We sell parts for radio-controlled models and small robots online, and want a mini metal-gear servo under our own brand, for control surfaces and light joints.
Most servo returns today are stripped teeth, burnt-out motors and damage in the post.

1. Volume: 100,000 a year.
2. On 6 V: 180° of travel, 0.44 N m at stall and 600° a second unloaded. It also holds 0.15 N m steadily. The supply is 4.8 to 6 V.
3. It fits our customers' trays: an opening of 37 × 16 mm in 2 mm sheet, with four push-in rubber bushes, 4.2 mm at the neck, on 43 × 7.4 mm.
4. Without the lead it is at most 54 mm long. It reaches at most 22 mm below the mounting face and 23 mm above it, horn and screw included.
5. At most 32 g with horn and screw, lead not counted.
6. The output takes market horns: 25-tooth spline of 5.9 mm, M3 centre screw. One horn comes fitted, with a choice of holes for 1.2 mm pushrods, the outermost at least 15 mm from the axis.
7. Free play at the horn: 1.5° at most.
8. Commands are pulses of 500 to 2500 µs. The three-wire lead is at least 220 mm long and ends in a three-way socket at 2.54 mm pitch for 0.64 mm square pins.
9. Customers jam servos. One minute of stall on 6 V must not harm motor or gears.
10. It is used outdoors and should keep out dust and splashed water.
11. Packed, it survives a 1 m drop with nothing loose or broken. The lead stands a 10 N pull.
12. Returned units can be opened and closed again with hand tools.

The maker is a small-mechanism firm with machining, gear cutting, heat treatment, plating, stamping, die casting, electronics assembly, and plastic, rubber and metal-powder moulding in house or at regular suppliers.

# The design

**What the numbers ask for**

1. The horn's outermost hole is at 16.5 mm, so stall puts 0.44 / 0.0165 = 27 N on a pushrod. The steady 0.15 N m is 9 N there, or 0.9 kg.

2. The tray sets the body: 36 × 15 mm at the base, with half a degree of draft. With walls of about 1 mm, no gear can be much over 12.5 mm across.

**Motor and ratio**

3. I choose a 12 × 13 mm coreless motor: 20,200 rpm on 6 V and 4.7 Ω. Its light rotor (1.2 g with its shaft) starts and stops quickly. At 200:1 it gives 20,200 / 200 = 101 rpm, or 606° a second. With 0.3 Ω in lead and bridge it stalls at 6 / 5 = 1.2 A and 3.3 mN m. Then 3.3 × 200 × 0.67 = 0.44 N m. The efficiency of 0.67 is an estimate and leaves no margin, so torque is measured on the first lot.

4. Three gear stages would need 5.85:1 each. An 8-tooth pinion then wants a 47-tooth wheel, which even at module 0.3 is 14.1 mm across its pitch circle alone and too wide for the case. Four stages fit: 8:40, 9:32, 8:33 and 11:30.

**Folding four stages into 36 mm**

5. With every gear on its own pin in one row, the centres add up to 7.2 + 6.15 + 6.15 + 8.25 = 27.75 mm. Half a motor and half an output wheel make that 40 mm, too long for the tray. So the first and third gears share a middle pin, and the second sits almost over the motor. Motor and output are then 15.5 mm apart.

6. The price is a crowded deck. The first wheel lies low and reaches under a hood over the motor pinion. The hood carries the second pin, and the second wheel is a hat over that pin's boss.

**Teeth that survive a jammed horn**

7. Tooth force at stall rises from 3.3 / 1.2 = 2.8 N in the first stage to 440 / 6 = 73 N in the last. The first two wheels are therefore 7075 aluminium, hard anodised, with faces of 0.9 and 1.1 mm. The third wheel, with a face of 2.9 mm, and the pinions fixed in all three are case-hardened 16MnCr5. The last stage is hardened steel on both sides, at module 0.4.

8. Each steel pinion has one end turned down to stub teeth. For the aluminium wheels they are 0.04 mm larger than the reamed seat, bed in like a knurl and need no key. The third wheel is too hard for that, so its seat and stub are ground, for a press of 0.008 to 0.024 mm. The least press leaves about 80 MPa on 20 mm² of stub teeth, which hold 80 × 20 × 0.12 × 2.3 = 440 N mm against 3.3 × 5 × 3.56 × 4.125 = 242 N mm at stall. The most puts about 620 MPa of tension in the wheel, which hardened steel bears.

9. The third wheel takes 3.3 × 5 × 3.56 / 1.2 = 49 N on 2.9 mm of face. In 7075 I estimate its flank pressure at stall close to where the metal starts to yield, and past it near the tips. Steel on steel raises the pressure 1.4 times, but hardened steel bears over three times as much: 1.4 / 3 leaves the flanks at about half of what they bear. The aluminium second wheel is the weak one: it takes 3.3 × 5 / 1.35 = 12 N on 1.1 mm. Pressure goes with the root of the load per millimetre, so it is less than a fifth lower than in a third wheel of aluminium, and the second wheel may bed in near its tips. Stall cycling must show that both hold; if the second doesn't, it must be steel too.

10. The output wheel and shaft are one piece of 420 stainless steel, metal injection moulded and hardened. A hobbed wheel on a separate shaft loses: the spline's module is 0.22 and our finest hob is 0.3, and the joint would carry the full 0.44 N m.

**Output, bearings and stops**

11. In the horn's innermost hole, at 7.5 mm, stall puts 440 / 7.5 = 59 N on a pushrod. It pulls 9.5 mm above the upper bearing, and the bearings are 8.2 mm apart. Pushrod and tooth loads together give at worst about 150 N on the upper bearing and 125 N on the lower. Plain nylon bores would wear into play, so I use ball bearings: 6 × 10 × 2.5 above and 4 × 9 × 2.5 below.

12. A lug on the output meets two posts in the top case at ±95°, 5° beyond the travel. At stall it presses with 440 / 5.45 = 81 N. There is no clutch, so a blow on the horn goes into the teeth. How hard a blow they stand must be worked out before release. The controller keeps its commands short of the posts.

**Case**

13. Two seams make three mouldings, so the gears go in above the deck, and motor, sensor and board below it. A case split lengthwise would cut through both bearing seats. The material is PA6-GF30. The mouldings weigh about 7 g; aluminium has twice the density and would bring the servo to over 36 g.

14. Four 1.6 × 22 screws clamp all three parts. Welding would save them but rule out repair.

15. Each tab hole opens to the end through a 2.5 mm slot, so that a bush can be pushed in.

**Control, wires and water**

16. A 5 kΩ potentiometer sits under the output. Its split blade springs into a slot in the shaft, without play. After 2 s of stall the controller cuts the duty to a third: 2 V × 0.4 A = 0.8 W instead of 7.2 W. Nothing measures the current and there is no fuse, so this protection rests on firmware. If that fails in a jam, the motor can overheat and burn, so the board must get a resettable fuse that trips on lasting stall current. Its rating has to be tested hot and cold: it must trip before the winding burns, yet never in hard flying, where that would leave a control surface dead. Its resistance costs some stall torque.

17. Two wires run to the motor and three to the potentiometer, with enough slack to lift the board out. None crosses a moving joint. The lead leaves through a rubber grommet whose slot is 0.15 mm smaller than the ribbon.

18. An O-ring seals the shaft. The seams have locating lips but no gasket, since there is no room for a groove in walls of 0.9 to 1 mm. A film of non-setting sealant closes them instead, also round the screw holes. At the upper seam, where the first wheel runs 0.3 mm from the wall, it is at most 0.05 mm thick: on 0.9 mm of wall that is 0.045 mm², a bead 0.17 mm high even if all of it were squeezed inward. The lead's three round wires leave four grooves through the grommet, and 4 × 0.15 mm² × 5.3 mm = 3.2 mm³ of the same sealant fills them.

**Making**

- Three case parts and horn: injection moulded PA6-GF30.
- Output gear: metal injection moulded, tapped soft, hardened, bearing seats ground.
- First and second wheels: turned, reamed, hobbed, hard anodised with the seats kept bare.
- Third wheel: turned, hobbed, case-hardened, seat ground.
- Pinions: turned, bore sized, hobbed, case-hardened; the third one's stub ground.
- Grommet: moulded nitrile rubber. Label and foam pad: die-cut.
- Board: FR4, placed and reflowed by machine.
- Bought: motor and its brass pinion, potentiometer, bearings, pins, O-ring, screws, plug, twist tie, sealant.

**Assembly**

1. Press each pinion into its wheel or onto the motor, and the lower bearing into the output gear. Press the second pin into the hood, which stands on an anvil put up through the motor's opening. Unbacked, the hood could crack.
2. Slide the first gear under the hood from the side, then press in the middle pin.
3. Fit the motor from below and screw it from above. Screw the potentiometer, set to its middle, under the deck.
4. Lower the second gear, the output and the third gear, and grease them.
5. Coat the upper seam thinly with sealant, also round the screw holes. Lower the top case, with O-ring and bearing, over shaft and pins.
6. Thread the grommet on the lead and solder all wires outside the case. Press sealant into the grooves between the lead's wires, then seat board and grommet.
7. Coat the lower seam in the same way. Close the cover, whose foam pad presses the board against four ribs, and drive the four screws.
8. Add label, horn, horn screw and plug, test, and tie the lead.

For service the horn comes off first. The same four screws then release cover and top case together, so the servo is held upright or its gears come loose.

**Check against the brief**

1. Volume: moulds, hobbing and machine-placed boards suit it. Not costed.
2. Travel met: 180° between stops 190° apart. Supply met: 4.8 to 6 V, as the 3.3 V regulator has 1.5 V in hand at the lower end. Speed: missed. 606° a second before the drag of the gears has only 1 % in hand, or 0.01 × 3.3 = 0.03 mN m at the motor, and four greased stages and an O-ring take more. The motor needs a winding with fewer turns, chosen from the measured drag and the fuse's resistance; it draws more current and loads the teeth harder. Stall torque of 0.44 N m: to be tested, no margin. Steady 0.15 N m heats the winding with about 0.8 W: to be tested. The stall cut leaves 0.44 / 3 = 0.147 N m, so its duty must be set slightly above a third.
3. Tray met: 36 × 15 mm in 37 × 16 mm, with 4.2 mm bush holes on 43 × 7.4 mm. The grommet stands 3.4 mm out, so the lead end goes in first, tilted. That needs √(36² + 7.55²) = 36.8 mm of the 37.
4. Size met: 49 mm long of 54, 19.7 mm below the face of 22, 20.4 mm above it to the screw head of 23.
5. Mass: 29.5 g of the 32 g by estimate. Fuse, faster motor and sealant may add to it, so a complete servo must be weighed.
6. Horns met: standard spline, M3 thread 6.7 mm deep, 1.4 mm holes from 7.5 to 16.5 mm. Our own horn engages only 2.5 mm of spline, because its hub stands 1.1 mm clear of the case.
7. Play: backlash adds up to 0.7°, and with pin play to about 1°. Centres 0.055 mm too far apart, which the tolerances allow, add 2 × 0.055 × tan 21° / 6 = 0.007 rad, or 0.4°. That makes 1.4° of the 1.5°. To be tested, with the centres measured.
8. Signal met: the white wire takes the 500 to 2500 µs pulses to a timer input. Plug met: three ways at 2.54 mm for 0.64 mm pins. The lead is over 250 mm long, of the 220 mm asked.
9. One minute of stall: missed for the motor, since only firmware guards it; the fuse's rating has to be worked out by the hot and cold tests. The third wheel's teeth bear the stall by estimate, while the second wheel's may bed in near the tips. The last stage's bend with about 3 × 73 / (2.35 × 0.4) = 230 MPa, which hardened steel bears; their flank pressure has yet to be worked out. All is to be tested with the faster motor, second and third wheels first.
10. Dust and splashes: to be splash-tested. The O-ring seals the shaft, and the sealant fills both seams and the lead's grooves. It must be renewed after each opening, as thinly at the upper seam as before, and the servo must not be sold as waterproof.
11. Drop and lead pull: to be tested, the pull with sealant in the lead's grooves, as it may ease the grommet's grip. If the lead slips, it needs a stop inside the case. The packing isn't designed yet, and the drop test needs it.
12. Reopening met with a cross-head driver, though threads formed in nylon wear with each use.

The model that follows doesn't yet have the fuse, the faster motor or the sealant. All three must be in, and tested together with the steel third wheel, before the servo is released.

design.py (build123d, millimetres) builds the pieces and their assembly, and ends with product, the parts list, where each made piece names the folder of its shop programs. Its other words: bodies: what moves as one, the first standing still; joins: how the copies of a body hold; joints: a tree, each at 0 in the pose drawn; couples: gears, screws, belts and cables; cables: drawn only; order: each copy with the way it comes from, and how far; show: about six seconds of the product at work; in_place: wound, tied or threaded where it sits; yearly: how many are made in a year; spec: the ratings, loads, sizes and flows of such a product; drives: what moves each axis; tools: tool points with their payload; tolerances: datums, sizes and fits that matter, by piece. Part 1 of 2:

FILE: design.py
import math
from collections import namedtuple

from build123d import *


# Case
CASE_L, CASE_W, CORNER_R = 36, 15, 1
DRAFT, WALL, TOP_WALL, RIB, INNER_R = 0.5, 1, 0.9, 0.8, 0.3
LOWER_SEAM, UPPER_SEAM = 1.6, 16.4
TAB_Z, TAB_T, TAB_SPAN, TAB_R, TAB_BLEND = 19.7, 2.4, 49, 0.8, 0.4
TAB_PITCH, TAB_HOLE, TAB_SLOT = (43, 7.4), 4.2, 2.5
SHOULDER = [(-18, 25.9), (-10.3, 28), (-9.5, 29), (9.4, 29), (18, 25.9)]  # x, z of the side walls' upper edge
CROWN_X, CROWN_W, CROWN_Z = (-14.5, 13.4), 13.2, 29.5
CROWN_H, CROWN_END_SLOPE, CROWN_SIDE_SLOPE = 4, 28, 2
CASE_H, BOSS_D, SHAFT_HOLE, BLEND = 29.9, 12.4, 6.2, 0.25
FRAME_X, FRAME_L, FRAME_RIM, FRAME_DEPTH = -7.5, 8.8, 0.5, 0.3
LABEL_L, LABEL_W, LABEL_R, LABEL_T = 7.4, 11.4, 1.2, 0.1
RELIEF_R, RELIEF_H = 1.7, 0.8  # the cover's corners make room for the screw heads
SCREW_PITCH = (32.2, 11.2)
SCREW_D, SCREW_HOLE, SCREW_PILOT, POST_R = 1.6, 1.8, 1.35, 1.75
CASE_SCREW_L, PILOT_DEPTH, PILOT_LEAD = 22, 7.2, 2
FLOOR, LIP_PLAY, LEAD_IN, LIP_H, COVER_LIP_H, COVER_KEY_H = 0.9, 0.03, 0.3, 1, 0.9, 3.7
DECK_Z, DECK_TOP = 14.9, 15.9
CEILING, HOUSING_Z, ROOF_T = 28.3, 26, 1

# Gear train: four greased stages of involute spur gears, 200 : 1 in all
# Backlash is 0.07 in the fast stages, 0.05 in the third and 0.04 in the last; with the play on the pins it comes to 1 degree at the horn.
Gear = namedtuple("Gear", "module teeth shift tip_d thinning angle", defaults=[20])
FINE, COARSE = 0.3, 0.4  # modules; the fine one is the finest hob's
COAT = 0.027  # hard anodising makes the two aluminium wheels' teeth so much thicker
MOTOR_PINION, WHEEL_1 = Gear(FINE, 8, 0.5, 3.2, 0.03), Gear(FINE, 40, -0.5, 12.3, 0.04 + COAT)
PINION_1, WHEEL_2 = Gear(FINE, 9, 0.5, 3.5, 0.04), Gear(FINE, 32, -0.5, 9.9, 0.03 + COAT)
PINION_2, WHEEL_3 = Gear(FINE, 8, 0.35, 3.14, 0.015, 25), Gear(FINE, 33, -0.35, 10.26, 0.035, 25)
PINION_3, OUTPUT_WHEEL = Gear(COARSE, 11, 0.55, 5.6, 0.01), Gear(COARSE, 30, -0.42, 12.46, 0.03)
EDGE, SLIP, LIGHT_PRESS, NYLON_PRESS = 0.1, 0.01, 0.01, 0.03
SMALL_SEAT_D, LARGE_SEAT_D, STUB_PRESS = 2.7, 4.6, 0.04  # a pinion's hard stub teeth bed into an aluminium wheel's reamed H7 seat, as a knurl does
STUB_2_LIMITS = [-0.02, 0.005]  # on the diameter of the second pinion's stub; the first one's is h8
STUB_3_PRESS, STUB_3_LIMITS, SEAT_3_LIMITS = 0.02, [-0.004, 0.004], [0, 0.008]  # the third wheel is as hard as its pinion, so stub and seat are ground
MIDDLE_PIN_D, MIDDLE_PIN_L, MIDDLE_PIN_Z = 1.5, 16, 12.6
SECOND_PIN_D, SECOND_PIN_L, SECOND_PIN_Z = 1.2, 10, 18.5
CENTRE_ZONE = 0.11  # each axis lies within a circle so wide, and the second pin's upper hole is a slot so much longer toward the middle pin
SLOW_PLAY, FAST_PLAY = 0.015, 0.025  # on the pins; the press closes the two small pinions' bores by a hundredth
END_PLAY, PIN_BOSS_D = 0.2, 3.5  # a wheel that floats by the end play still clears its neighbours by 0.1
MOTOR_PINION_Z, MOTOR_PINION_L = 15.9, 1.7
GEAR_1_Z, WHEEL_1_T, PINION_1_L, STUB_1_L, WHEEL_1_HUB_D, NOSE_L = 16.55, 0.9, 3.55, 1.8, 4.6, 0.2
WHEEL_2_Z, WHEEL_2_T, HAT_D, HAT_BORE = 18.7, 1.1, 5.8, 4
PINION_2_Z, PINION_2_L, STUB_2_L = 20.7, 4.95, 1.7
PINION_3_Z, PINION_3_L, WHEEL_3_T = GEAR_1_Z + PINION_1_L, 5.55, 2.9
HOOD_R, HOOD_CEILING, HOOD_TOP, HOOD_REACH, SHUT_OFF = 2, 17.8, 18.5, 0.85, 3


def centres(a, b):
    return a.module * ((a.teeth + b.teeth) / 2 + a.shift + b.shift)


OUTPUT_X = 5.9
MIDDLE_X = OUTPUT_X - centres(PINION_3, OUTPUT_WHEEL)
SECOND_X = MIDDLE_X - centres(PINION_2, WHEEL_3)
MOTOR_X = MIDDLE_X - centres(MOTOR_PINION, WHEEL_1)

# Output
SPLINE = Gear(0.22, 25, 0, 5.9, 0.03, 30)  # the hobby servos' 25-tooth spline of 5.9 mm
SPLINE_Z, SHAFT_TIP, SPLINE_LEAD = 29.6, 33.5, 0.2
TRAVEL = 90
OUTPUT_Z, SKIRT_D, SKIRT_H, OUTPUT_T = 17.8, 10.5, 2.3, 2.35
ROOT_R = 0.15  # the moulded wheel's tooth roots are rounded, as a hob leaves those of the others
NECK_D, SHOULDER_D, SHOULDER_ANGLE = 6.05, 6.9, 120  # the upper bearing's shoulder is a sector, which the third wheel passes
UPPER_BEARING, UPPER_BEARING_Z = (6, 10, 2.5), HOUSING_Z  # MR106: bore, outside, width
LOWER_BEARING, DECK_BOSS_D, DECK_BOSS_FLAT = (4, 9, 2.5), 4.9, 1.9  # 618/4; the first wheel passes the boss's flat
RING_LAND, RING_RELIEF = 0.55, 0.15  # a shoulder bears on one ring only
SEAL_CORD, SEAL_POCKET_D, SEAL_POCKET_TOP = 0.8, 7.28, 29.45  # the O-ring is squeezed by a fifth
STOP_L, STOP_W, STOP_H, STOP_ANGLE = 6.05, 3, 3.15, 95
STOP_POST_L, STOP_POST_R, STOP_POST_Z = 2.4, 4.85, 22.85
SLOT_W, SLOT_L, SLOT_DEPTH = 1.1, 2.3, 1.9  # takes the potentiometer's blade
TAP_D, TAP_PITCH, TAP_DRILL, TAP_DEPTH, TAP_DRILL_DEPTH = 3, 0.5, 2.5, 6.7, 7.6  # deep enough for horns with a thin web

# Horn: its hub stands clear of the case, with spline in view beneath it
HORN_Z, HORN_H, HORN_T, HORN_ANGLE = 31, 7, 2.5, -2 * 360 / SPLINE.teeth
ARM_ROOT_W, ARM_ROOT_L, ARM_TIP_R, ARM_FILLET = 7.8, 8.2, 2, 1.8
HORN_HOLES, HORN_HOLE_D = (7.5, 10.5, 13.5, 16.5), 1.4
HUB_D, HUB_DRAFT = 8.4, 5
HORN_BORE, SOCKET_ROOT_D, SOCKET_GRIP, HORN_SCREW_L = 3.1, 5.3, 0.03, 8  # the socket is tight on the spline's flanks and tips
WELL_D, WELL_DEPTH, SEAT_D, SEAT_DEPTH = 8.7, 1, 6.7, 0.1
FLANGE_D, FLANGE_T = 6.9, 0.6

# Motor, potentiometer and board
MOTOR_D, MOTOR_L, MOTOR_SHAFT_D, MOTOR_CAP_D, MOTOR_CAP_L = 12, 13, 1, 11, 1
MOTOR_SCREW_PITCH, MOTOR_SCREW_L, MOTOR_SEAT_Z, MOTOR_TAG_Y, MOTOR_TAG_L, MOTOR_TAG_H = 8.5, 3, 16.3, 3.5, 1.6, 0.7
MOTOR_PEG_R, MOTOR_PEG_D, MOTOR_PEG_H = 4.25, 1.2, 1  # a peg of the deck clocks the motor by a third hole in its face
POCKET_PLAY, POCKET_H, POCKET_CHEEKS = 0.06, 6, (-3, 4)
POT_D, POT_H, POT_BASE_T, POT_Z = 9, 3.4, 0.8, 11.2
POT_SHAFT_D, POT_SHAFT_HOLE, POT_RING_H = 2.2, 2.45, 1.4
BLADE_GRIP, BLADE_SLIT, BLADE_SLIT_L = 0.03, 0.4, 7  # the split blade springs into its slot, without backlash
POT_EAR_R, POT_EAR_ANGLE, POT_EAR_D, POT_SCREW_L = 6.4, 40, 3.2, 4
POT_TAG_Y, POT_TAG_PITCH, POT_TAG_H = -3, 1.8, 1.2
BOARD_X, BOARD_W, BOARD_T, BOARD_Z = (-1.6, 15.7), 12.6, 0.8, 2
BOARD_NOTCH, BOARD_NOTCH_R, BOARD_RIB_Y = (14.1, 3.6), 0.6, 5.9
LEAD_PAD_X, LEAD_PAD_PITCH, LEAD_PAD_HOLE = 14.2, 1.6, 0.7
MOTOR_HOLES, WIRE_HOLE = [(3.45, 3.8), (3.45, -2.2)], 0.6
POT_PADS, POT_PAD_PITCH = (11.7, -4.1), 1.3
FOAM_L, FOAM_W, FOAM_T = 6, 10, 1.6  # squeezed by three tenths, it presses the board against its four ribs

# Lead
WIRE_D, INNER_WIRE_D, LEAD_Z = 1.2, 0.7, BOARD_Z + BOARD_T + 0.6
GROMMET_FLANGE, GROMMET_FLANGE_T = (5.8, 4.3), 1.2
GROMMET_NOSE, GROMMET_TIP, GROMMET_NOSE_L = (5.2, 3.6), (4.8, 2.8), 2.2
GROMMET_NECK_W, GROMMET_INNER_T, GROMMET_SQUEEZE = 5, 0.9, 0.15
LEAD_GRIP = 0.15  # the grommet's slot is so much smaller than the lead, over its whole length
PLUG_L, PLUG_W, PLUG_H, PLUG_PITCH = 14, 7.6, 2.6, 2.54  # JR socket for 0.64 mm square pins
PLUG_AT, PLUG_ANGLE = (-17.8, -26), 3.7
HANK_AT, HANK_ANGLE, HANK_Z, STRAND_PITCH = (18.2, -27.9), 14, 3.05, 1.35
TIE_W, TIE_T, TIE_PITCH, TIE_TURNS = 1.8, 1.2, 2.05, 3

ON_BASE = (Align.CENTER, Align.CENTER, Align.MIN)
HANGING = (Align.CENTER, Align.CENTER, Align.MAX)
CORNERS = [(i * SCREW_PITCH[0] / 2, j * SCREW_PITCH[1] / 2) for i in (-1, 1) for j in (-1, 1)]
MOTOR_SCREWS = [(MOTOR_X, j * MOTOR_SCREW_PITCH / 2) for j in (-1, 1)]
POT_EARS = [(i * POT_EAR_R * math.cos(math.radians(POT_EAR_ANGLE)), i * POT_EAR_R * math.sin(math.radians(POT_EAR_ANGLE))) for i in (-1, 1)]
POT_SCREWS = [(OUTPUT_X + x, y) for x, y in POT_EARS]
GROMMET_NECK_H = 2 * (LEAD_Z - LOWER_SEAM)
GEAR_TOP = PINION_3_Z + PINION_3_L
SLOT_Z = OUTPUT_Z + LOWER_BEARING[2] + RING_RELIEF
LEAD_HOLES = [(LEAD_PAD_X, k * LEAD_PAD_PITCH) for k in (1, 0, -1)]
POT_HOLES = [(POT_PADS[0] + k * POT_PAD_PITCH, POT_PADS[1]) for k in (-1, 0, 1)]


def level(z):
    return Plane.XY.offset(z)


def lean(height, angle=DRAFT):
    return height * math.tan(math.radians(angle))


def polar(r, degrees):
    return r * math.cos(math.radians(degrees)), r * math.sin(math.radians(degrees))


SEAM_L, SEAM_W = (size - 2 * lean(UPPER_SEAM - LOWER_SEAM) for size in (CASE_L, CASE_W))
TOP_L, TOP_W = (size + 2 * lean(TAB_Z - UPPER_SEAM) for size in (SEAM_L, SEAM_W))


def root_d(gear):
    return gear.module * (gear.teeth + 2 * gear.shift - 2.5)


def flank(gear, inner_d):
    """Radius and half angle of a tooth at five points of its involute."""
    alpha, pitch_d = math.radians(gear.angle), gear.module * gear.teeth
    base_d = pitch_d * math.cos(alpha)
    half = (math.pi / 2 + 2 * gear.shift * math.tan(alpha)) / gear.teeth - gear.thinning / pitch_d + math.tan(alpha) - alpha
    start, end = (math.sqrt((max(d, base_d) / base_d) ** 2 - 1) for d in (inner_d, gear.tip_d))
    rolls = [math.sqrt(start ** 2 + (end ** 2 - start ** 2) * k / 4) for k in range(5)]
    return [(base_d / 2 * math.hypot(1, t), math.degrees(half - t + math.atan(t))) for t in rolls]


def toothed(gear, inner_d=None):
    """The outline of a gear, with a tooth on +x."""
    inner_d, pitch = inner_d or root_d(gear), 360 / gear.teeth
    points, edges = flank(gear, inner_d), []
    (foot_r, foot), (tip_r, tip), root_r = points[0], points[-1], inner_d / 2
    for a in (k * pitch for k in range(gear.teeth)):
        for side in (-1, 1):
            edges.append(Edge.make_three_point_arc(*(polar(r, a + side * half) for r, half in points[::2])))
            if foot_r > root_r + 1e-6:
                edges.append(Edge.make_line(polar(root_r, a + side * foot), polar(foot_r, a + side * foot)))
        edges.append(Edge.make_three_point_arc(*(polar(tip_r, a + t) for t in (-tip, 0, tip))))
        edges.append(Edge.make_three_point_arc(*(polar(root_r, a + t) for t in (foot, pitch / 2, pitch - foot))))
    face = Face(Wire(edges))
    return face if face.normal_at().Z > 0 else -face


def round_section(points):
    """The half section of a round piece, from (radius, z) corners."""
    with BuildSketch(Plane.XZ) as section:
        with BuildLine():
            Polyline(*points, close=True)
        make_face()
    return section.sketch


def room_plan(length, width, post_r=POST_R):
    """The hollow of a case part: a rectangle less the four screw posts."""
    with BuildSketch() as plan:
        Rectangle(length, width)
        with Locations(*[(x + math.copysign(post_r, x), y + math.copysign(post_r, y)) for x, y in CORNERS]):
            RectangleRounded(4 * post_r, 4 * post_r, post_r, mode=Mode.SUBTRACT)
    return plan.sketch


def hollow(plan, z0, z1):
    """A plan drawn up from z0 to z1, its sides leaning in by the draft and its upper edge rounded."""
    with BuildPart() as prism:
        extrude(level(z0) * plan, z1 - z0)
        sides = [face for face in prism.faces() if abs(face.normal_at().Z) < 0.5]
        draft(sides, level(z0), DRAFT)
        fillet(prism.edges().group_by(Axis.Z)[-1], INNER_R)
    return prism.part


def lip_plan(length, width):
    """Locating lips along the four walls of a hollow, between its screw posts."""
    length, width = length - 2 * LIP_PLAY, width - 2 * LIP_PLAY
    with BuildSketch() as plan:
        with GridLocations(0, width - RIB, 1, 2):
            Rectangle(SCREW_PITCH[0] - 2 * POST_R - 2 * LEAD_IN, RIB)
        with GridLocations(length - RIB, 0, 2, 1):
            Rectangle(RIB, SCREW_PITCH[1] - 2 * POST_R - 2 * LEAD_IN)
    return plan.sketch


def drafted(places, d, z0, z1, angle=DRAFT):
    """Round bosses or core pins, d across at z0 and narrowing toward z1."""
    way, height = (0, 0, math.copysign(1, z1 - z0)), abs(z1 - z0)
    return [Solid.make_cone(d / 2, d / 2 - lean(height, angle), height, Plane((x, y, z0), z_dir=way)) for x, y in places]


def top_room():
    """The hollow of the top case: its ceiling follows the shoulders, and the crown is cored out above it."""
    with BuildPart() as room:
        add(hollow(room_plan(SEAM_L - 2 * TOP_WALL, SEAM_W - 2 * TOP_WALL), UPPER_SEAM, CEILING))
        with BuildSketch(Plane.XZ):
            Polygon((SHOULDER[0][0], 0), (SHOULDER[-1][0], 0), *[(x, min(z - ROOF_T, CEILING)) for x, z in SHOULDER[::-1]], align=None)
        extrude(amount=CASE_W, both=True, mode=Mode.INTERSECT)
        with BuildSketch(level(CEILING - CROWN_H)):
            with Locations((sum(CROWN_X) / 2, 0)):
                Rectangle(CROWN_X[1] - CROWN_X[0], CROWN_W - 2 * ROOF_T + 2 * lean(CROWN_H, CROWN_SIDE_SLOPE))
        with BuildSketch(level(CEILING)):
            with Locations((sum(CROWN_X) / 2, 0)):
                Rectangle(CROWN_X[1] - CROWN_X[0] - 2 * ROOF_T, CROWN_W - 2 * ROOF_T)
        loft()
    return room.part


def make_top_case():
    bore, outside, width = UPPER_BEARING
    seat_r, seat_top, boss_z = (outside - NYLON_PRESS) / 2, UPPER_BEARING_Z + width, GEAR_TOP + END_PLAY
    pins = [(MIDDLE_X, MIDDLE_PIN_D + SLIP, MIDDLE_PIN_Z + MIDDLE_PIN_L), (SECOND_X, SECOND_PIN_D + SLIP, SECOND_PIN_Z + SECOND_PIN_L)]
    with BuildPart() as case:
        # Walls and shoulders
        with BuildSketch(level(TAB_Z)):
            RectangleRounded(TOP_L, TOP_W, 0.6)
        extrude(amount=CASE_H - TAB_Z, taper=DRAFT)
        with BuildSketch(Plane.XZ):
            Polygon((SHOULDER[0][0], 0), (SHOULDER[-1][0], 0), *SHOULDER[::-1], align=None)
        extrude(amount=CASE_W, both=True, mode=Mode.INTERSECT)
        fillet([e for e in case.edges() if e.bounding_box().min.Z > TAB_Z + 1 and (abs(e.center().Y) > 1 or abs(e.center().X) > CASE_L / 2 - 1)], BLEND)
        with BuildSketch(level(TAB_Z)):
            RectangleRounded(TOP_L, TOP_W, CORNER_R)
        extrude(amount=UPPER_SEAM - TAB_Z, taper=DRAFT)
        # Mounting tabs
        with BuildSketch(level(TAB_Z)):
            RectangleRounded(TAB_SPAN, TOP_W, TAB_R)
        extrude(amount=TAB_T, taper=DRAFT)
        with BuildSketch(level(TAB_Z)):
            with GridLocations(*TAB_PITCH, 2, 2):
                Circle(TAB_HOLE / 2)
            with GridLocations(TAB_SPAN, TAB_PITCH[1], 2, 2):
                Rectangle(TAB_SPAN - TAB_PITCH[0], TAB_SLOT)
        extrude(amount=TAB_T, mode=Mode.SUBTRACT)
        fillet([e for e in case.edges() if abs(e.center().X) > TAB_SPAN / 2 - EDGE and abs(e.center().Y) < TOP_W / 2 - 2 * TAB_R and e.bounding_box().size.Z > 1], BLEND)
        root_x = TOP_L / 2 - lean(TAB_T + TAB_BLEND)
        with BuildSketch(Plane.XZ):
            with Locations((0, TAB_Z + TAB_T)):
                Rectangle(2 * (root_x + TAB_BLEND), TAB_BLEND, align=(Align.CENTER, Align.MIN))
            with Locations(*[(side * (root_x + TAB_BLEND), TAB_Z + TAB_T + TAB_BLEND) for side in (-1, 1)]):
                Circle(TAB_BLEND, mode=Mode.SUBTRACT)
        extrude(amount=TOP_W / 2 - TAB_R, both=True)
        # Crown, shaft boss and the label's frame
        with BuildPart() as crown:
            for drop in (CROWN_H, 0):
                with BuildSketch(level(CROWN_Z - drop)):
                    with Locations((sum(CROWN_X) / 2, 0)):
                        Rectangle(CROWN_X[1] - CROWN_X[0] + 2 * lean(drop, CROWN_END_SLOPE), CROWN_W + 2 * lean(drop, CROWN_SIDE_SLOPE))
            loft()
            fillet([e for e in crown.edges() if e.center().Z > CROWN_Z - CROWN_H + EDGE], BLEND / 2)
        with BuildPart() as frame:
            with BuildSketch(level(CROWN_Z - BLEND)):
                with Locations((FRAME_X, 0)):
                    Rectangle(FRAME_L, CROWN_W)
            extrude(amount=CASE_H - CROWN_Z + BLEND, taper=CROWN_SIDE_SLOPE)
            fillet(frame.edges().group_by(Axis.Z)[-1], BLEND / 2)
        with BuildPart() as boss:
            add(drafted([(OUTPUT_X, 0)], BOSS_D, CROWN_Z, CASE_H, CROWN_SIDE_SLOPE))
            fillet(boss.edges().group_by(Axis.Z)[-1], BLEND)
        with BuildSketch(level(CASE_H)):
            with Locations((FRAME_X, 0)):
                RectangleRounded(FRAME_L - 2 * FRAME_RIM, CROWN_W - 2 * FRAME_RIM, 0.4)
        extrude(amount=-FRAME_DEPTH, mode=Mode.SUBTRACT)
        # Hollow, with the bearing's housing and the pins' bosses on one rib
        add(top_room(), mode=Mode.SUBTRACT)
        add(drafted([(OUTPUT_X, 0)], outside + 2 * RIB, CEILING, HOUSING_Z))
        with BuildSketch(level(CEILING)):
            with Locations((OUTPUT_X, 0)):
                Rectangle(7, CROWN_W)
        extrude(amount=HOUSING_Z - CEILING)
        add(drafted([(MIDDLE_X, 0), (SECOND_X, 0)], PIN_BOSS_D, CEILING, boss_z))
        with BuildSketch(level(CEILING)):
            with Locations((SECOND_X, 0)):
                Rectangle(OUTPUT_X - outside / 2 - SECOND_X, WALL, align=(Align.MIN, Align.CENTER))
            with Locations((MIDDLE_X, 0)):
                Rectangle(OUTPUT_X - outside / 2 - MIDDLE_X, PIN_BOSS_D - RIB, align=(Align.MIN, Align.CENTER))
        extrude(amount=HOUSING_Z - CEILING)
        # Two posts stop the output's lug
        for side in (-1, 1):
            with BuildSketch(level(CEILING)):
                with Locations(Location((OUTPUT_X, 0), side * STOP_ANGLE)):
                    with Locations((STOP_POST_R, side * (STOP_W + STOP_POST_L) / 2)):
                        Rectangle(3, STOP_POST_L, align=(Align.MIN, Align.CENTER))
                Rectangle(CASE_L, CROWN_W, mode=Mode.INTERSECT)
            extrude(amount=STOP_POST_Z - CEILING, taper=DRAFT)
        # Seats of bearing, O-ring, pins and case screws
        with Locations((OUTPUT_X, 0)):
            add(revolve(round_section([
                (0, HOUSING_Z), (seat_r + 0.2, HOUSING_Z), (seat_r, HOUSING_Z + LEAD_IN), (seat_r, seat_top),
                (SEAL_POCKET_D / 2 + EDGE, seat_top), (SEAL_POCKET_D / 2, seat_top + EDGE), (SEAL_POCKET_D / 2, SEAL_POCKET_TOP),
                (SHAFT_HOLE / 2, SEAL_POCKET_TOP), (SHAFT_HOLE / 2, CASE_H), (0, CASE_H)]), mode=Mode.PRIVATE), mode=Mode.SUBTRACT)
        for x, d, top in pins:
            with Locations((x, 0, boss_z)):
                Cylinder(d / 2, top + END_PLAY - boss_z, align=ON_BASE, mode=Mode.SUBTRACT)
            add(drafted([(x, 0)], d + 2 * LEAD_IN, boss_z, boss_z + LEAD_IN, 45), mode=Mode.SUBTRACT)
        # The teeth push the second pin against its slot's outer end, which lies on the gear's axis
        with BuildSketch(level(boss_z)):
            with Locations((SECOND_X + CENTRE_ZONE / 2, 0)):
                SlotCenterToCenter(CENTRE_ZONE, SECOND_PIN_D + SLIP)
        extrude(amount=SECOND_PIN_Z + SECOND_PIN_L + END_PLAY - boss_z, mode=Mode.SUBTRACT)
        add(drafted(CORNERS, SCREW_HOLE, UPPER_SEAM, UPPER_SEAM + PILOT_LEAD), mode=Mode.SUBTRACT)
        with Locations(*[(x, y, UPPER_SEAM) for x, y in CORNERS]):
            Cylinder(SCREW_PILOT / 2, PILOT_DEPTH, align=ON_BASE, mode=Mode.SUBTRACT)
    return case.part


def hood_room():
    """The motor pinion's room, through the deck and under the hood and the second pin's boss."""
    with BuildPart() as room:
        with BuildSketch(level(DECK_Z)):
            SlotCenterPoint(((MOTOR_X + SECOND_X) / 2, 0), (SECOND_X, 0), 2 * HOOD_R)
        extrude(amount=HOOD_CEILING - DECK_Z, taper=SHUT_OFF)
    return room.part


def make_middle_case():
    bore, outside, width = LOWER_BEARING
    inner_l, inner_w = CASE_L - 2 * WALL, CASE_W - 2 * WALL
    with BuildPart() as case:
        with BuildSketch(level(LOWER_SEAM)):
            RectangleRounded(CASE_L, CASE_W, CORNER_R)
        extrude(amount=UPPER_SEAM - LOWER_SEAM, taper=DRAFT)
        chamfer(case.edges().group_by(Axis.Z)[-1] + case.edges().group_by(Axis.Z)[0], EDGE)
        # Hollow below the deck and a tray above it
        add(hollow(room_plan(inner_l, inner_w, POST_R + 0.1), LOWER_SEAM, DECK_Z), mode=Mode.SUBTRACT)
        tray_l, tray_w = (size - 2 * (TOP_WALL + LIP_PLAY + RIB) for size in (SEAM_L, SEAM_W))
        extrude(level(DECK_TOP) * room_plan(tray_l, tray_w), UPPER_SEAM - DECK_TOP, mode=Mode.SUBTRACT)
        # Lips locate the top case; they are left out where the first wheel slides in
        extrude(level(UPPER_SEAM) * lip_plan(SEAM_L - 2 * TOP_WALL, SEAM_W - 2 * TOP_WALL), LIP_H)
        chamfer([e for e in case.edges().group_by(Axis.Z)[-1] if abs(e.center().X) > tray_l / 2 + RIB * 0.9 or abs(e.center().Y) > tray_w / 2 + RIB * 0.9], LEAD_IN)
        with Locations((MIDDLE_X, 0, UPPER_SEAM)):
            Box(WHEEL_1.tip_d + 1, CASE_W, LIP_H, align=ON_BASE, mode=Mode.SUBTRACT)
        with Locations((MIDDLE_X, 0, DECK_TOP)):
            Cylinder(WHEEL_1.tip_d / 2 + LEAD_IN, LIP_H, align=ON_BASE, mode=Mode.SUBTRACT)
        # Motor pocket with its peg, and beside it the foot of the middle pin's boss
        with BuildSketch(level(DECK_Z)):
            with Locations((MOTOR_X, 0)):
                Circle(MOTOR_D / 2 + WALL)
            with Locations((MOTOR_X + POCKET_CHEEKS[0], 0)):
                Rectangle(MOTOR_D, CASE_W, align=(Align.MAX, Align.CENTER), mode=Mode.SUBTRACT)
                Rectangle(POCKET_CHEEKS[1] - POCKET_CHEEKS[0], CASE_W - WALL, align=(Align.MIN, Align.CENTER))
            Rectangle(CASE_L, inner_w + 0.6, mode=Mode.INTERSECT)
        extrude(amount=-POCKET_H, taper=DRAFT)
        add(drafted([(MIDDLE_X, 0)], PIN_BOSS_D, DECK_Z, MIDDLE_PIN_Z - RIB))
        add(drafted([(MOTOR_X, 0)], MOTOR_D + POCKET_PLAY + 2 * lean(POCKET_H), DECK_Z - POCKET_H, DECK_Z), mode=Mode.SUBTRACT)
        add(drafted([(MOTOR_X, 0)], MOTOR_D + 0.5, DECK_Z - POCKET_H, DECK_Z - POCKET_H + 0.4, 30), mode=Mode.SUBTRACT)
        with Locations((MOTOR_X - MOTOR_PEG_R, 0, DECK_Z)):
            Cylinder(MOTOR_PEG_D / 2, MOTOR_PEG_H, align=HANGING)
        chamfer(case.edges(Select.LAST).group_by(Axis.Z)[0], LEAD_IN)
        # The potentiometer's ring and screw bosses, and four ribs that the board lies against
        with BuildSketch(level(DECK_Z)):
            with Locations((OUTPUT_X, 0)):
                Circle(POT_D / 2 + RIB + 0.05)
                Circle(POT_D / 2 + 0.05, mode=Mode.SUBTRACT)
        extrude(amount=-POT_RING_H)
        for x, y in POT_SCREWS:
            with BuildSketch(level(DECK_Z)):
                with Locations((x, y)):
                    Circle(POT_EAR_D / 2 + 0.05)
                with Locations((x, (y + math.copysign(inner_w / 2 + 0.2, y)) / 2)):
                    Rectangle(POT_EAR_D + 0.1, inner_w / 2 + 0.2 - abs(y))
            extrude(amount=POT_Z - DECK_Z, taper=DRAFT)
        with BuildSketch(level(DECK_Z)):
            with Locations(*[(x, side * (BOARD_RIB_Y + 0.4)) for x, y in POT_SCREWS for side in (-1, 1)]):
                Rectangle(WALL + 0.1, WALL)
        extrude(amount=BOARD_Z + BOARD_T - DECK_Z, taper=DRAFT)
        # Output boss with three gussets, and the middle pin's boss
        add(drafted([(OUTPUT_X, 0)], DECK_BOSS_D, DECK_TOP, OUTPUT_Z))
        with Locations((OUTPUT_X, 0, OUTPUT_Z)):
            Cylinder((bore - SLIP) / 2, width - EDGE, align=ON_BASE)
        chamfer(case.edges().group_by(Axis.Z)[-1], LEAD_IN)
        with BuildSketch(level(OUTPUT_Z + width)):
            with Locations((OUTPUT_X - DECK_BOSS_FLAT, 0)):
                Rectangle(WALL, DECK_BOSS_D, align=(Align.MAX, Align.CENTER))
        extrude(amount=DECK_TOP - OUTPUT_Z - width, taper=DRAFT, mode=Mode.SUBTRACT)
        for angle in (-90, 0, 90):
            with BuildSketch(Plane((OUTPUT_X, 0, 0), x_dir=(*polar(1, angle), 0), z_dir=(*polar(1, angle - 90), 0))):
                Polygon((2, DECK_TOP), (4.6, DECK_TOP), (2, OUTPUT_Z - LEAD_IN), align=None)
            extrude(amount=RIB / 2, both=True)
        add(drafted([(MIDDLE_X, 0)], PIN_BOSS_D, DECK_TOP, GEAR_1_Z, 5))
        # Seats for the motor's screws
        add(drafted(MOTOR_SCREWS, 3.2, DECK_TOP, MOTOR_SEAT_Z, 5))
        # A hood over the motor pinion, open toward the first wheel, carries the second pin
        with BuildSketch(level(DECK_TOP)):
            with Locations((MOTOR_X, 0)):
                Circle(HOOD_R + RIB + 0.05)
            with Locations((MOTOR_X + HOOD_REACH, 0)):
                Rectangle(CASE_W, CASE_W, align=(Align.MIN, Align.CENTER), mode=Mode.SUBTRACT)
        extrude(amount=HOOD_TOP - DECK_TOP, taper=DRAFT)
        add(drafted([(SECOND_X, 0)], PIN_BOSS_D, HOOD_CEILING, PINION_2_Z))
        add(hood_room(), mode=Mode.SUBTRACT)
        # Holes; the pins are pressed down to the floors of theirs
        for x, d, bottom, top in ((MIDDLE_X, MIDDLE_PIN_D, MIDDLE_PIN_Z, GEAR_1_Z), (SECOND_X, SECOND_PIN_D, SECOND_PIN_Z, PINION_2_Z)):
            with Locations((x, 0, bottom)):
                Cylinder((d - LIGHT_PRESS) / 2, top - bottom, align=ON_BASE, mode=Mode.SUBTRACT)
            add(drafted([(x, 0)], d + LEAD_IN, top, top - LEAD_IN, 30), mode=Mode.SUBTRACT)
        add(drafted([(OUTPUT_X, 0)], POT_SHAFT_HOLE + 2 * lean(OUTPUT_Z + width - DECK_Z), DECK_Z, OUTPUT_Z + width), mode=Mode.SUBTRACT)
        add(drafted(CORNERS, SCREW_HOLE + 2 * lean(UPPER_SEAM - LOWER_SEAM), LOWER_SEAM, UPPER_SEAM), mode=Mode.SUBTRACT)
        with Locations(*[(x, y, DECK_Z) for x, y in MOTOR_SCREWS]):
            Cylinder(SCREW_HOLE / 2, MOTOR_SEAT_Z - DECK_Z, align=ON_BASE, mode=Mode.SUBTRACT)
        with Locations(*[(x, y, POT_Z) for x, y in POT_SCREWS]):
            Cylinder(SCREW_PILOT / 2, DECK_TOP - RIB - POT_Z, align=ON_BASE, mode=Mode.SUBTRACT)
        # The grommet's notch
        extrude(grommet_section(inner_l / 2 - 0.5), WALL + 1, mode=Mode.SUBTRACT)
    return case.part


def grommet_section(x, squeeze=0):
    """The grommet's notch, a little wider at the seam; its neck is larger all round by the squeeze."""
    with BuildSketch(Plane.YZ.offset(x)) as neck:
        with Locations((0, LEAD_Z)):
            Trapezoid(GROMMET_NECK_W + 2 * (lean(GROMMET_NECK_H, SHUT_OFF) + squeeze), GROMMET_NECK_H + 2 * squeeze, 90 - SHUT_OFF)
        fillet(neck.vertices().group_by(Axis.Y)[-1], 0.6 + squeeze)
    return neck.sketch


def make_bottom_cover():
    inner_l, inner_w = CASE_L - 2 * WALL, CASE_W - 2 * WALL
    with BuildPart() as cover:
        with BuildSketch(level(LOWER_SEAM)):
            RectangleRounded(CASE_L, CASE_W, CORNER_R)
        extrude(amount=-LOWER_SEAM, taper=2 * DRAFT)
        fillet(cover.edges().group_by(Axis.Z)[0], 0.3)
        with BuildSketch():
            with Locations(*CORNERS):
                Circle(RELIEF_R)
            with Locations(*[(x + math.copysign(1.3, x), y + math.copysign(1.3, y)) for x, y in CORNERS]):
                Rectangle(3.6, 3.6)
        extrude(amount=RELIEF_H, mode=Mode.SUBTRACT)
        with Locations(*CORNERS):
            Cylinder(SCREW_HOLE / 2, LOWER_SEAM, align=ON_BASE, mode=Mode.SUBTRACT)
        # Lips locate the middle case, and are low under the board
        with BuildSketch(level(LOWER_SEAM)):
            add(lip_plan(inner_l, inner_w))
            with Locations((inner_l / 2, 0)):
                Rectangle(3 * RIB, CASE_W, mode=Mode.SUBTRACT)
        extrude(amount=COVER_LIP_H)
        tray_l, tray_w = (size - 2 * (LIP_PLAY + RIB) for size in (inner_l, inner_w))
        chamfer([e for e in cover.edges().group_by(Axis.Z)[-1] if abs(e.center().X) > tray_l / 2 + RIB * 0.9 or abs(e.center().Y) > tray_w / 2 + RIB * 0.9], LEAD_IN)
        with Locations((BOARD_X[0] - WALL, 0, BOARD_Z - END_PLAY)):
            Box(CASE_L, CASE_W, COVER_LIP_H, align=(Align.MIN, Align.CENTER, Align.MIN), mode=Mode.SUBTRACT)
        with BuildSketch(level(FLOOR)):
            add(room_plan(tray_l, tray_w, RELIEF_R + RIB))
            with Locations((inner_l / 2 - 2, 0)):
                Rectangle(4, GROMMET_FLANGE[0] + 0.2)
        extrude(amount=LOWER_SEAM - FLOOR, mode=Mode.SUBTRACT)
        # A key at the motor's end meets the grommet if the cover is turned round
        with BuildSketch(level(FLOOR)):
            with Locations((-tray_l / 2, 0)):
                Rectangle(FLOOR, GROMMET_NECK_W)
        extrude(amount=COVER_KEY_H, taper=DRAFT)
    return cover.part


def make_label():
    with BuildPart() as label:
        with BuildSketch():
            RectangleRounded(LABEL_L, LABEL_W, LABEL_R)
        extrude(amount=LABEL_T)
    return label.part


def make_foam_pad():
    with BuildPart() as pad:
        with BuildSketch():
            RectangleRounded(FOAM_L, FOAM_W, CORNER_R)
        extrude(amount=FOAM_T)
    return pad.part


def make_grommet():
    """Its origin is on the lead's axis, in the outer face of the end wall."""
    with BuildPart() as grommet:
        with BuildSketch(Plane.YZ):
            RectangleRounded(*GROMMET_FLANGE, 0.9)
        extrude(amount=GROMMET_FLANGE_T)
        fillet(grommet.edges().group_by(Axis.X)[-1], 0.4)
        for x, size in ((0, GROMMET_NOSE), (GROMMET_NOSE_L, GROMMET_TIP)):
            with BuildSketch(Plane.YZ.offset(GROMMET_FLANGE_T + x)):
                RectangleRounded(*size, 0.7)
        loft()
        # Neck and inner flange
        neck_l = WALL + lean(GROMMET_FLANGE[1])
        extrude(Pos(0, 0, -LEAD_Z) * grommet_section(-neck_l, GROMMET_SQUEEZE), neck_l)
        with BuildSketch(Plane.YZ.offset(-neck_l)):
            RectangleRounded(*GROMMET_FLANGE, 0.4)
        extrude(amount=-GROMMET_INNER_T)
        with BuildSketch(Plane.YZ):
            SlotCenterToCenter(2 * WIRE_D, WIRE_D - LEAD_GRIP)
        extrude(amount=GROMMET_FLANGE_T + GROMMET_NOSE_L, both=True, mode=Mode.SUBTRACT)
    return grommet.part


def make_horn():
    reach, socket = HORN_HOLES[-1], SHAFT_TIP - HORN_Z
    tip = polar(ARM_TIP_R, 90 - math.degrees(math.atan2(ARM_ROOT_W / 2 - ARM_TIP_R, reach - ARM_ROOT_L)))
    with BuildPart() as horn:
        with BuildSketch(level(HORN_H - HORN_T)) as star:
            with BuildSketch(mode=Mode.PRIVATE) as arm:
                with BuildLine():
                    Polyline((reach + tip[0], tip[1]), (ARM_ROOT_L, ARM_ROOT_W / 2), (0, ARM_ROOT_W / 2), (0, -ARM_ROOT_W / 2), (ARM_ROOT_L, -ARM_ROOT_W / 2), (reach + tip[0], -tip[1]))
                    ThreePointArc((reach + tip[0], -tip[1]), (reach + ARM_TIP_R, 0), (reach + tip[0], tip[1]))
                make_face()
                fillet(arm.vertices().filter_by_position(Axis.X, ARM_ROOT_L - 1, ARM_ROOT_L + 1), 6)
            with PolarLocations(0, 4):
                add(arm.sketch)
            fillet(star.vertices().sort_by_distance((0, 0, 0))[:4], ARM_FILLET)
        extrude(amount=HORN_T)
        fillet(horn.edges().group_by(Axis.Z)[-1], 0.15)
        add(drafted([(0, 0)], HUB_D, HORN_H - HORN_T, 0, HUB_DRAFT))
        chamfer(horn.edges().group_by(Axis.Z)[0], LEAD_IN)
        with BuildSketch(level(HORN_H - HORN_T)):
            for r in HORN_HOLES:
                with PolarLocations(r, 4):
                    Circle(HORN_HOLE_D / 2)
        extrude(amount=HORN_T, mode=Mode.SUBTRACT)
        # A well round the screw's seat
        with BuildSketch(level(HORN_H)):
            Circle(WELL_D / 2)
        extrude(amount=-WELL_DEPTH, taper=HUB_DRAFT, mode=Mode.SUBTRACT)
        add(drafted([(0, 0)], SEAT_D, HORN_H - WELL_DEPTH, HORN_H - SEAT_DEPTH, HUB_DRAFT))
        # Splined socket and screw hole
        extrude(toothed(SPLINE._replace(tip_d=SPLINE.tip_d - SOCKET_GRIP, thinning=SPLINE.thinning + SOCKET_GRIP), SOCKET_ROOT_D), socket, mode=Mode.SUBTRACT)
        add(drafted([(0, 0)], SPLINE.tip_d + EDGE, 0, SPLINE_LEAD, 62), mode=Mode.SUBTRACT)
        add(drafted([(0, 0)], HORN_BORE + 2 * lean(HORN_H - socket), HORN_H, socket), mode=Mode.SUBTRACT)
    return horn.part


def output_blank(stock):
    """The output gear without its tapped hole, standing on its skirt; stock is left on the bearings' seats."""
    bore, outside, width = LOWER_BEARING
    seat_r, relief_r, journal_r = (outside - LIGHT_PRESS) / 2 - stock, outside / 2 - RING_LAND, (UPPER_BEARING[0] - SLIP) / 2 + stock
    face, spline_r = SKIRT_H + OUTPUT_T, SPLINE.tip_d / 2
    slot, shoulder, spline, tip = (z - OUTPUT_Z for z in (SLOT_Z, UPPER_BEARING_Z - END_PLAY, SPLINE_Z, SHAFT_TIP))
    with BuildPart() as gear:
        # Spline, with a lead-in
        extrude(level(spline) * toothed(SPLINE), tip - spline)
        revolve(round_section([(spline_r - SPLINE_LEAD, tip), (spline_r + SPLINE_LEAD, tip - 2 * SPLINE_LEAD), (spline_r + SPLINE_LEAD, tip)]), mode=Mode.SUBTRACT)
        # Skirt, wheel, neck and journal
        Cylinder(SKIRT_D / 2, SKIRT_H, align=ON_BASE)
        with BuildSketch(level(SKIRT_H)) as wheel:
            add(toothed(OUTPUT_WHEEL))
            fillet(wheel.vertices().sort_by_distance((0, 0, 0))[:2 * OUTPUT_WHEEL.teeth], ROOT_R)
        extrude(amount=OUTPUT_T)
        revolve(round_section([(0, face), (NECK_D / 2 + LEAD_IN, face), (NECK_D / 2, face + EDGE), (NECK_D / 2, shoulder), (0, shoulder)]))
        revolve(round_section([(0, shoulder), (journal_r, shoulder), (journal_r, spline - LEAD_IN), (spline_r + SLIP, spline), (0, spline)]))
        # The upper bearing's shoulder
        with BuildSketch(level(face)):
            Polygon((0, 0), *[polar(SHOULDER_D, k * SHOULDER_ANGLE / 2) for k in (-1, 0, 1)], align=None)
            Circle(SHOULDER_D / 2, mode=Mode.INTERSECT)
        extrude(amount=shoulder - face)
        # The stop is a lug, since a pin that fits here would bend
        with BuildSketch(level(face)):
            Rectangle(STOP_L, STOP_W, align=(Align.MIN, Align.CENTER))
        extrude(amount=STOP_H)
        # The lower bearing's seat, and the slot for the potentiometer
        revolve(round_section([(0, 0), (seat_r + stock + EDGE, 0), (seat_r, LEAD_IN), (seat_r, width), (relief_r, width), (relief_r, slot), (0, slot)]), mode=Mode.SUBTRACT)
        with BuildSketch(level(slot)):
            RectangleRounded(SLOT_W, SLOT_L, 0.2)
        extrude(amount=SLOT_DEPTH, mode=Mode.SUBTRACT)
        with BuildSketch(level(slot)):
            RectangleRounded(SLOT_W + 2 * LEAD_IN, SLOT_L + 2 * LEAD_IN, 0.2 + LEAD_IN)
        extrude(amount=LEAD_IN, taper=45, mode=Mode.SUBTRACT)
    return gear.part


def make_output_gear():  # no hob cuts a spline so fine, so wheel and shaft are moulded as one piece of steel
    tip = SHAFT_TIP - OUTPUT_Z
    drilled = tip - TAP_DRILL_DEPTH
    with BuildPart() as gear:
        add(output_blank(0))
        # M3 for the horn's screw
        revolve(round_section([(0, tip), (TAP_D / 2 + 0.2, tip), (TAP_D / 2, tip - 0.2), (TAP_D / 2, tip - TAP_DEPTH), (TAP_DRILL / 2, tip - TAP_DEPTH),
                               (TAP_DRILL / 2, drilled), (0, drilled - lean(TAP_DRILL / 2, 31))]), mode=Mode.SUBTRACT)
    return gear.part


def pinion(gear, length, bore, seat_d, stub_l, stub_on_top=False, nose_l=0, press=STUB_PRESS):
    """A pinion; one end is turned down to stub teeth, which press into its wheel up to the shoulder. A nose carries the gear above it."""
    stub_r, (end, way) = (seat_d + press) / 2, (length, -1) if stub_on_top else (0, 1)
    with BuildPart() as piece:
        extrude(toothed(gear), length)
        revolve(round_section([(stub_r - EDGE, end), (stub_r, end + way * LEAD_IN), (stub_r, end + way * stub_l),
                               (gear.tip_d, end + way * stub_l), (gear.tip_d, end)]), mode=Mode.SUBTRACT)
        if nose_l:
            revolve(round_section([(stub_r, length), (stub_r, length - nose_l), (gear.tip_d, length - nose_l), (gear.tip_d, length)]), mode=Mode.SUBTRACT)
        Cylinder(bore / 2, length, align=ON_BASE, mode=Mode.SUBTRACT)
    return piece.part


def make_first_pinion():
    return pinion(PINION_1, PINION_1_L, MIDDLE_PIN_D + FAST_PLAY, SMALL_SEAT_D, STUB_1_L, nose_l=NOSE_L)


def make_second_pinion():
    return pinion(PINION_2, PINION_2_L, SECOND_PIN_D + FAST_PLAY, SMALL_SEAT_D, STUB_2_L)


def make_third_pinion():
    return pinion(PINION_3, PINION_3_L, MIDDLE_PIN_D + SLOW_PLAY, LARGE_SEAT_D, WHEEL_3_T, stub_on_top=True, press=STUB_3_PRESS)


def make_first_wheel():  # a hub lengthens its seat
    with BuildPart() as wheel:
        extrude(toothed(WHEEL_1), WHEEL_1_T)
        Cylinder(WHEEL_1_HUB_D / 2, STUB_1_L, align=ON_BASE)
        Cylinder(SMALL_SEAT_D / 2, STUB_1_L, align=ON_BASE, mode=Mode.SUBTRACT)
        chamfer(wheel.edges(Select.LAST).group_by(Axis.Z)[-1], EDGE)
    return wheel.part


def make_second_wheel():  # a hat that sits over the hood's boss
    height = PINION_2_Z - WHEEL_2_Z + STUB_2_L
    with BuildPart() as wheel:
        extrude(toothed(WHEEL_2), WHEEL_2_T)
        Cylinder(HAT_D / 2, height, align=ON_BASE)
        Cylinder(HAT_BORE / 2, height - STUB_2_L + END_PLAY, align=ON_BASE, mode=Mode.SUBTRACT)
        Cylinder(SMALL_SEAT_D / 2, height, align=ON_BASE, mode=Mode.SUBTRACT)
    return wheel.part


def make_third_wheel():
    with BuildPart() as wheel:
        extrude(toothed(WHEEL_3), WHEEL_3_T)
        Cylinder(LARGE_SEAT_D / 2, WHEEL_3_T, align=ON_BASE, mode=Mode.SUBTRACT)
        chamfer(wheel.edges(Select.LAST).group_by(Axis.Z)[0], EDGE)
    return wheel.part


def make_board():
    with BuildPart() as board:
        with BuildSketch() as outline:
            with Locations((sum(BOARD_X) / 2, 0)):
                Rectangle(BOARD_X[1] - BOARD_X[0], BOARD_W)
            with Locations(*[(BOARD_NOTCH[0] + 2, side * (BOARD_NOTCH[1] + 2)) for side in (-1, 1)]):
                RectangleRounded(4, 4, BOARD_NOTCH_R, mode=Mode.SUBTRACT)
        extrude(amount=BOARD_T)
        for places, d in ((LEAD_HOLES, LEAD_PAD_HOLE), (MOTOR_HOLES + POT_HOLES, WIRE_HOLE)):
            with Locations(*places):
                Cylinder(d / 2, BOARD_T, align=ON_BASE, mode=Mode.SUBTRACT)
    return board.part


# Bought parts


def make_motor():  # can, magnet, end cap and two tags; the front face is at z = 0
    r, back = MOTOR_D / 2, -MOTOR_L
    with BuildPart() as motor:
        revolve(round_section([(0, 0.8), (1.5, 0.8), (1.5, 0), (r - 0.3, 0), (r, -0.3), (r, back + MOTOR_CAP_L),
                               (MOTOR_CAP_D / 2, back + MOTOR_CAP_L), (MOTOR_CAP_D / 2, back), (0, back)]))
        revolve(round_section([(4.4, -2.4), (5.3, -2.4), (5.3, back + 1.4), (0, back + 1.4), (0, back + 3), (4.4, back + 3)]), mode=Mode.SUBTRACT)
        with Locations((0, 0, back + 0.6)):
            Cylinder(MOTOR_SHAFT_D / 2 + 0.02, MOTOR_L + 1, align=ON_BASE, mode=Mode.SUBTRACT)
        with GridLocations(0, MOTOR_SCREW_PITCH, 1, 2):
            Cylinder(SCREW_D / 2, 2.1, align=HANGING, mode=Mode.SUBTRACT)
        with Locations((-MOTOR_PEG_R, 0)):
            Cylinder(MOTOR_PEG_D / 2 + 0.05, MOTOR_PEG_H + LEAD_IN, align=HANGING, mode=Mode.SUBTRACT)
        with Locations(*[(0, side * MOTOR_TAG_Y, back) for side in (-1, 1)]):
            Box(MOTOR_TAG_L, 1, MOTOR_TAG_H, align=HANGING)
    return motor.part


def make_motor_pinion():  # the ends of its teeth are chamfered, to find the first wheel's gaps
    r = MOTOR_PINION.tip_d / 2
    with BuildPart() as piece:
        extrude(toothed(MOTOR_PINION), MOTOR_PINION_L)
        revolve(round_section([(r - 2 * LEAD_IN, MOTOR_PINION_L), (r + 2 * LEAD_IN, MOTOR_PINION_L - LEAD_IN), (r + 2 * LEAD_IN, MOTOR_PINION_L)]), mode=Mode.SUBTRACT)
        Cylinder((MOTOR_SHAFT_D - LIGHT_PRESS) / 2, MOTOR_PINION_L, align=ON_BASE, mode=Mode.SUBTRACT)
    return piece.part


def make_motor_rotor():  # shaft, commutator disc and winding cage
    r, back, tip = MOTOR_SHAFT_D / 2, -MOTOR_L, MOTOR_PINION_Z + MOTOR_PINION_L - DECK_Z
    with BuildPart() as rotor:
        revolve(round_section([(0, tip), (r - EDGE, tip), (r, tip - EDGE), (r, back + 2.7), (4.6, back + 2.7), (4.6, -2.7), (5.1, -2.7),
                               (5.1, back + 1.8), (r, back + 1.8), (r, back + 0.7), (0, back + 0.7)]))
    return rotor.part


def make_potentiometer():  # its ears' upper face is at z = 0
    with BuildPart() as pot:
        Cylinder(POT_D / 2, POT_H, align=ON_BASE)
        with BuildSketch():
            Circle(POT_D / 2)
            SlotCenterToCenter(2 * POT_EAR_R, POT_EAR_D, rotation=POT_EAR_ANGLE)
            with Locations(*POT_EARS):
                Circle(SCREW_HOLE / 2, mode=Mode.SUBTRACT)
        extrude(amount=-POT_BASE_T)
        with Locations((0, 0, 0.4)):
            Cylinder(POT_D / 2 - 0.8, 1.4, align=ON_BASE, mode=Mode.SUBTRACT)
            Cylinder(POT_SHAFT_D / 2 + 0.02, POT_H, align=ON_BASE, mode=Mode.SUBTRACT)
        with Locations(*[(k * POT_TAG_PITCH, POT_TAG_Y, -POT_BASE_T) for k in (-1, 0, 1)]):
            Box(0.9, 0.3, POT_TAG_H, align=HANGING)
    return pot.part


def make_potentiometer_shaft():  # wiper disc, shaft, and a split blade with a lead-in on its flats
    blade_z, top, flat = SLOT_Z - 0.2 - POT_Z, SLOT_Z + SLOT_DEPTH - 0.2 - POT_Z, (SLOT_W + BLADE_GRIP) / 2
    with BuildPart() as shaft:
        revolve(round_section([(0, 0.45), (POT_D / 2 - 1, 0.45), (POT_D / 2 - 1, 1.75), (POT_SHAFT_D / 2, 1.75),
                               (POT_SHAFT_D / 2, top - 0.3), (POT_SHAFT_D / 2 - 0.3, top), (0, top)]))
        with BuildSketch(Plane.XZ):
            Polygon((flat, blade_z), (POT_SHAFT_D, blade_z), (POT_SHAFT_D, top), (flat - 0.2, top), (flat, top - LEAD_IN), align=None)
            mirror(about=Plane.YZ)
        extrude(amount=POT_SHAFT_D, both=True, mode=Mode.SUBTRACT)
        with Locations((0, 0, top)):
            Box(BLADE_SLIT, 2 * POT_SHAFT_D, BLADE_SLIT_L, align=HANGING, mode=Mode.SUBTRACT)
    return shaft.part


def outer_ring(bore, outside, width):
    r, land, cage = outside / 2, outside / 2 - RING_LAND - 0.05, bore / 2 + RING_LAND
    with BuildPart() as ring:
        revolve(round_section([(r - EDGE, 0), (r, EDGE), (r, width - EDGE), (r - EDGE, width), (land, width), (land, width - 0.3),
                               (cage, width - 0.3), (cage, 0.3), (land, 0.3), (land, 0)]))
    return ring.part


def inner_ring(bore, outside, width):
    r, land = bore / 2, bore / 2 + RING_LAND - 0.03
    with BuildPart() as ring:
        revolve(round_section([(r + EDGE, 0), (land, 0), (land, width), (r + EDGE, width), (r, width - EDGE), (r, EDGE)]))
    return ring.part


def make_o_ring():
    with BuildPart() as ring:
        Torus((UPPER_BEARING[0] + SEAL_CORD) / 2, SEAL_CORD / 2)
    return ring.part


def dowel(d, length):
    with BuildPart() as pin:
        Cylinder(d / 2, length, align=ON_BASE)
        chamfer(pin.edges().filter_by(GeomType.CIRCLE), d / 10)
    return pin.part

def pan_screw(d, length, head_d, head_h, point=0.2, flange=None):
    """A cross-recessed pan head screw; flange is the diameter and thickness of a collar under the head."""
    recess_d, recess_h = 0.68 * head_d, min(0.7 * d, 0.8 * head_h)
    with BuildPart() as screw:
        with BuildSketch(Plane.XZ):
            with BuildLine():
                Polyline((0.3 * head_d, head_h), (0, head_h), (0, -length), (d / 2 - 0.2, -length), (d / 2, point - length), (d / 2, 0), (head_d / 2, 0), (head_d / 2, 0.65 * head_h))
                ThreePointArc((head_d / 2, 0.65 * head_h), (0.42 * head_d, 0.87 * head_h), (0.3 * head_d, head_h))
            make_face()
        revolve()
        if flange:
            Cylinder(flange[0] / 2, flange[1], align=ON_BASE)
        for plane in (Plane.XZ, Plane.YZ):
            with BuildSketch(plane):
                Polygon((-recess_d / 2, head_h), (-recess_d / 6, head_h - recess_h), (recess_d / 6, head_h - recess_h), (recess_d / 2, head_h), align=None)
            extrude(amount=0.13 * d, both=True, mode=Mode.SUBTRACT)
        with Locations((0, 0, head_h)):
            Cone(0.15 * d, 0.32 * d, recess_h * 0.9, align=HANGING, mode=Mode.SUBTRACT)
    return screw.part


def make_plug_housing():
    """Its origin is under the middle of the wire end; the pins enter at -x."""
    front, window, tongue, nose = -PLUG_L, 3.6, 5.6, 8.7
    with BuildPart() as plug:
        Box(PLUG_L, PLUG_W, PLUG_H, align=(Align.MAX, Align.CENTER, Align.MIN))
        fillet(plug.edges().filter_by(Axis.Z).group_by(Axis.X)[0], 0.3)
        with BuildSketch(Plane.YZ.offset(front)):  # two bevels key it in its socket
            with GridLocations(PLUG_W, 0, 2, 1):
                Rectangle(0.9, 0.9, rotation=45)
        extrude(amount=nose, mode=Mode.SUBTRACT)
        with Locations(*[(0, k * PLUG_PITCH, PLUG_H / 2) for k in (-1, 0, 1)]):
            Box(PLUG_L - 0.8, 1.8, 1.7, align=(Align.MAX, Align.CENTER, Align.CENTER), mode=Mode.SUBTRACT)
            Box(PLUG_L, 0.9, 0.9, align=(Align.MAX, Align.CENTER, Align.CENTER), mode=Mode.SUBTRACT)
        with BuildSketch(level(PLUG_H)):  # a window, and slits that free three tongues
            with Locations((front + window, 0)):
                Rectangle(tongue - window, 2 * PLUG_PITCH + 1.8, align=(Align.MIN, Align.CENTER))
            with Locations(*[(front + tongue, k * PLUG_PITCH + side * 0.78) for k in (-1, 0, 1) for side in (-1, 1)]):
                Rectangle(2.4, 0.24, align=(Align.MIN, Align.CENTER))
            with Locations(*[(front + tongue, side * PLUG_PITCH / 2) for side in (-1, 1)]):
                Rectangle(2.4, PLUG_PITCH - 1.7, align=(Align.MIN, Align.CENTER))
        extrude(amount=-0.7, mode=Mode.SUBTRACT)
    return plug.part


def make_plug_contact():
    """A box for the pin, a lug that the tongue catches, and the crimp barrel; its origin is at the front, on the axis."""
    along = (Align.MIN, Align.CENTER, Align.CENTER)
    with BuildPart() as contact:
        Box(4.6, 1.5, 1.6, align=along)
        fillet(contact.edges().filter_by(Axis.X), 0.3)
        with Locations((3.2, 0, 0.7)):
            Box(1.3, 1.3, 0.9, align=along)
        fillet(contact.edges().group_by(Axis.Z)[-1].filter_by(Axis.X), 0.35)
        with BuildSketch(Plane.YZ.offset(4.6)):
            Circle(0.8)
        extrude(amount=6.4)
        Box(6, 0.64, 0.64, align=along, mode=Mode.SUBTRACT)
        with BuildSketch(Plane.YZ.offset(7)):
            Circle(WIRE_D / 2)
        extrude(amount=4, mode=Mode.SUBTRACT)
    return contact.part


def make_twist_tie():
    """Wound round the hank, which runs along x through its origin."""
    half_w, half_h, steps = 2 * STRAND_PITCH + (WIRE_D + TIE_T) / 2, HANK_Z - TIE_T / 2, 16
    points = []
    for k in range(TIE_TURNS * steps + 1):
        c, s = polar(1, 360 * k / steps - 90)
        r = (abs(c) ** 4 + abs(s) ** 4) ** -0.25
        points.append((TIE_PITCH * (k / steps - TIE_TURNS / 2), half_w * r * c, half_h * r * s))
    with BuildPart() as tie:
        with BuildLine() as path:
            Spline(*points, tangents=[(0, 1, 0), (0, 1, 0)])
        with BuildSketch(Plane(points[0], x_dir=(1, 0, 0), z_dir=(0, 1, 0))):
            Ellipse(TIE_W / 2, TIE_T / 2)
        sweep(path=path.wire(), binormal=Pos(TIE_W, 0, 0) * path.wire())
    return tie.part


def meshed(angle, gear, mate, toward):
    """How far the mate is turned so that its teeth fall into the gaps of a gear; toward is the direction of its axis."""
    return toward + 180 + 180 / mate.teeth + (toward - angle) * gear.teeth / mate.teeth


GEAR_3_ANGLE = meshed(0, OUTPUT_WHEEL, PINION_3, 180)
GEAR_2_ANGLE = meshed(GEAR_3_ANGLE, WHEEL_3, PINION_2, 180)
GEAR_1_ANGLE = meshed(GEAR_2_ANGLE, WHEEL_2, PINION_1, 0)
ROTOR_ANGLE = meshed(GEAR_1_ANGLE, WHEEL_1, MOTOR_PINION, 180)
PLUG_PLACE = Location((*PLUG_AT, 0), (0, 0, PLUG_ANGLE))
HANK_PLACE = Location((*HANK_AT, HANK_Z), (0, 0, HANK_ANGLE))


def through_tie(strand, way):
    """Two points of a strand of the hank, one at each side of the tie."""
    return [(*tuple((HANK_PLACE * Pos(way * x, strand * STRAND_PITCH)).position), 90) for x in (-3.5, 3.5)]


def loop(*points):
    return [(x, y, HANK_Z, roll) for x, y, roll in points]
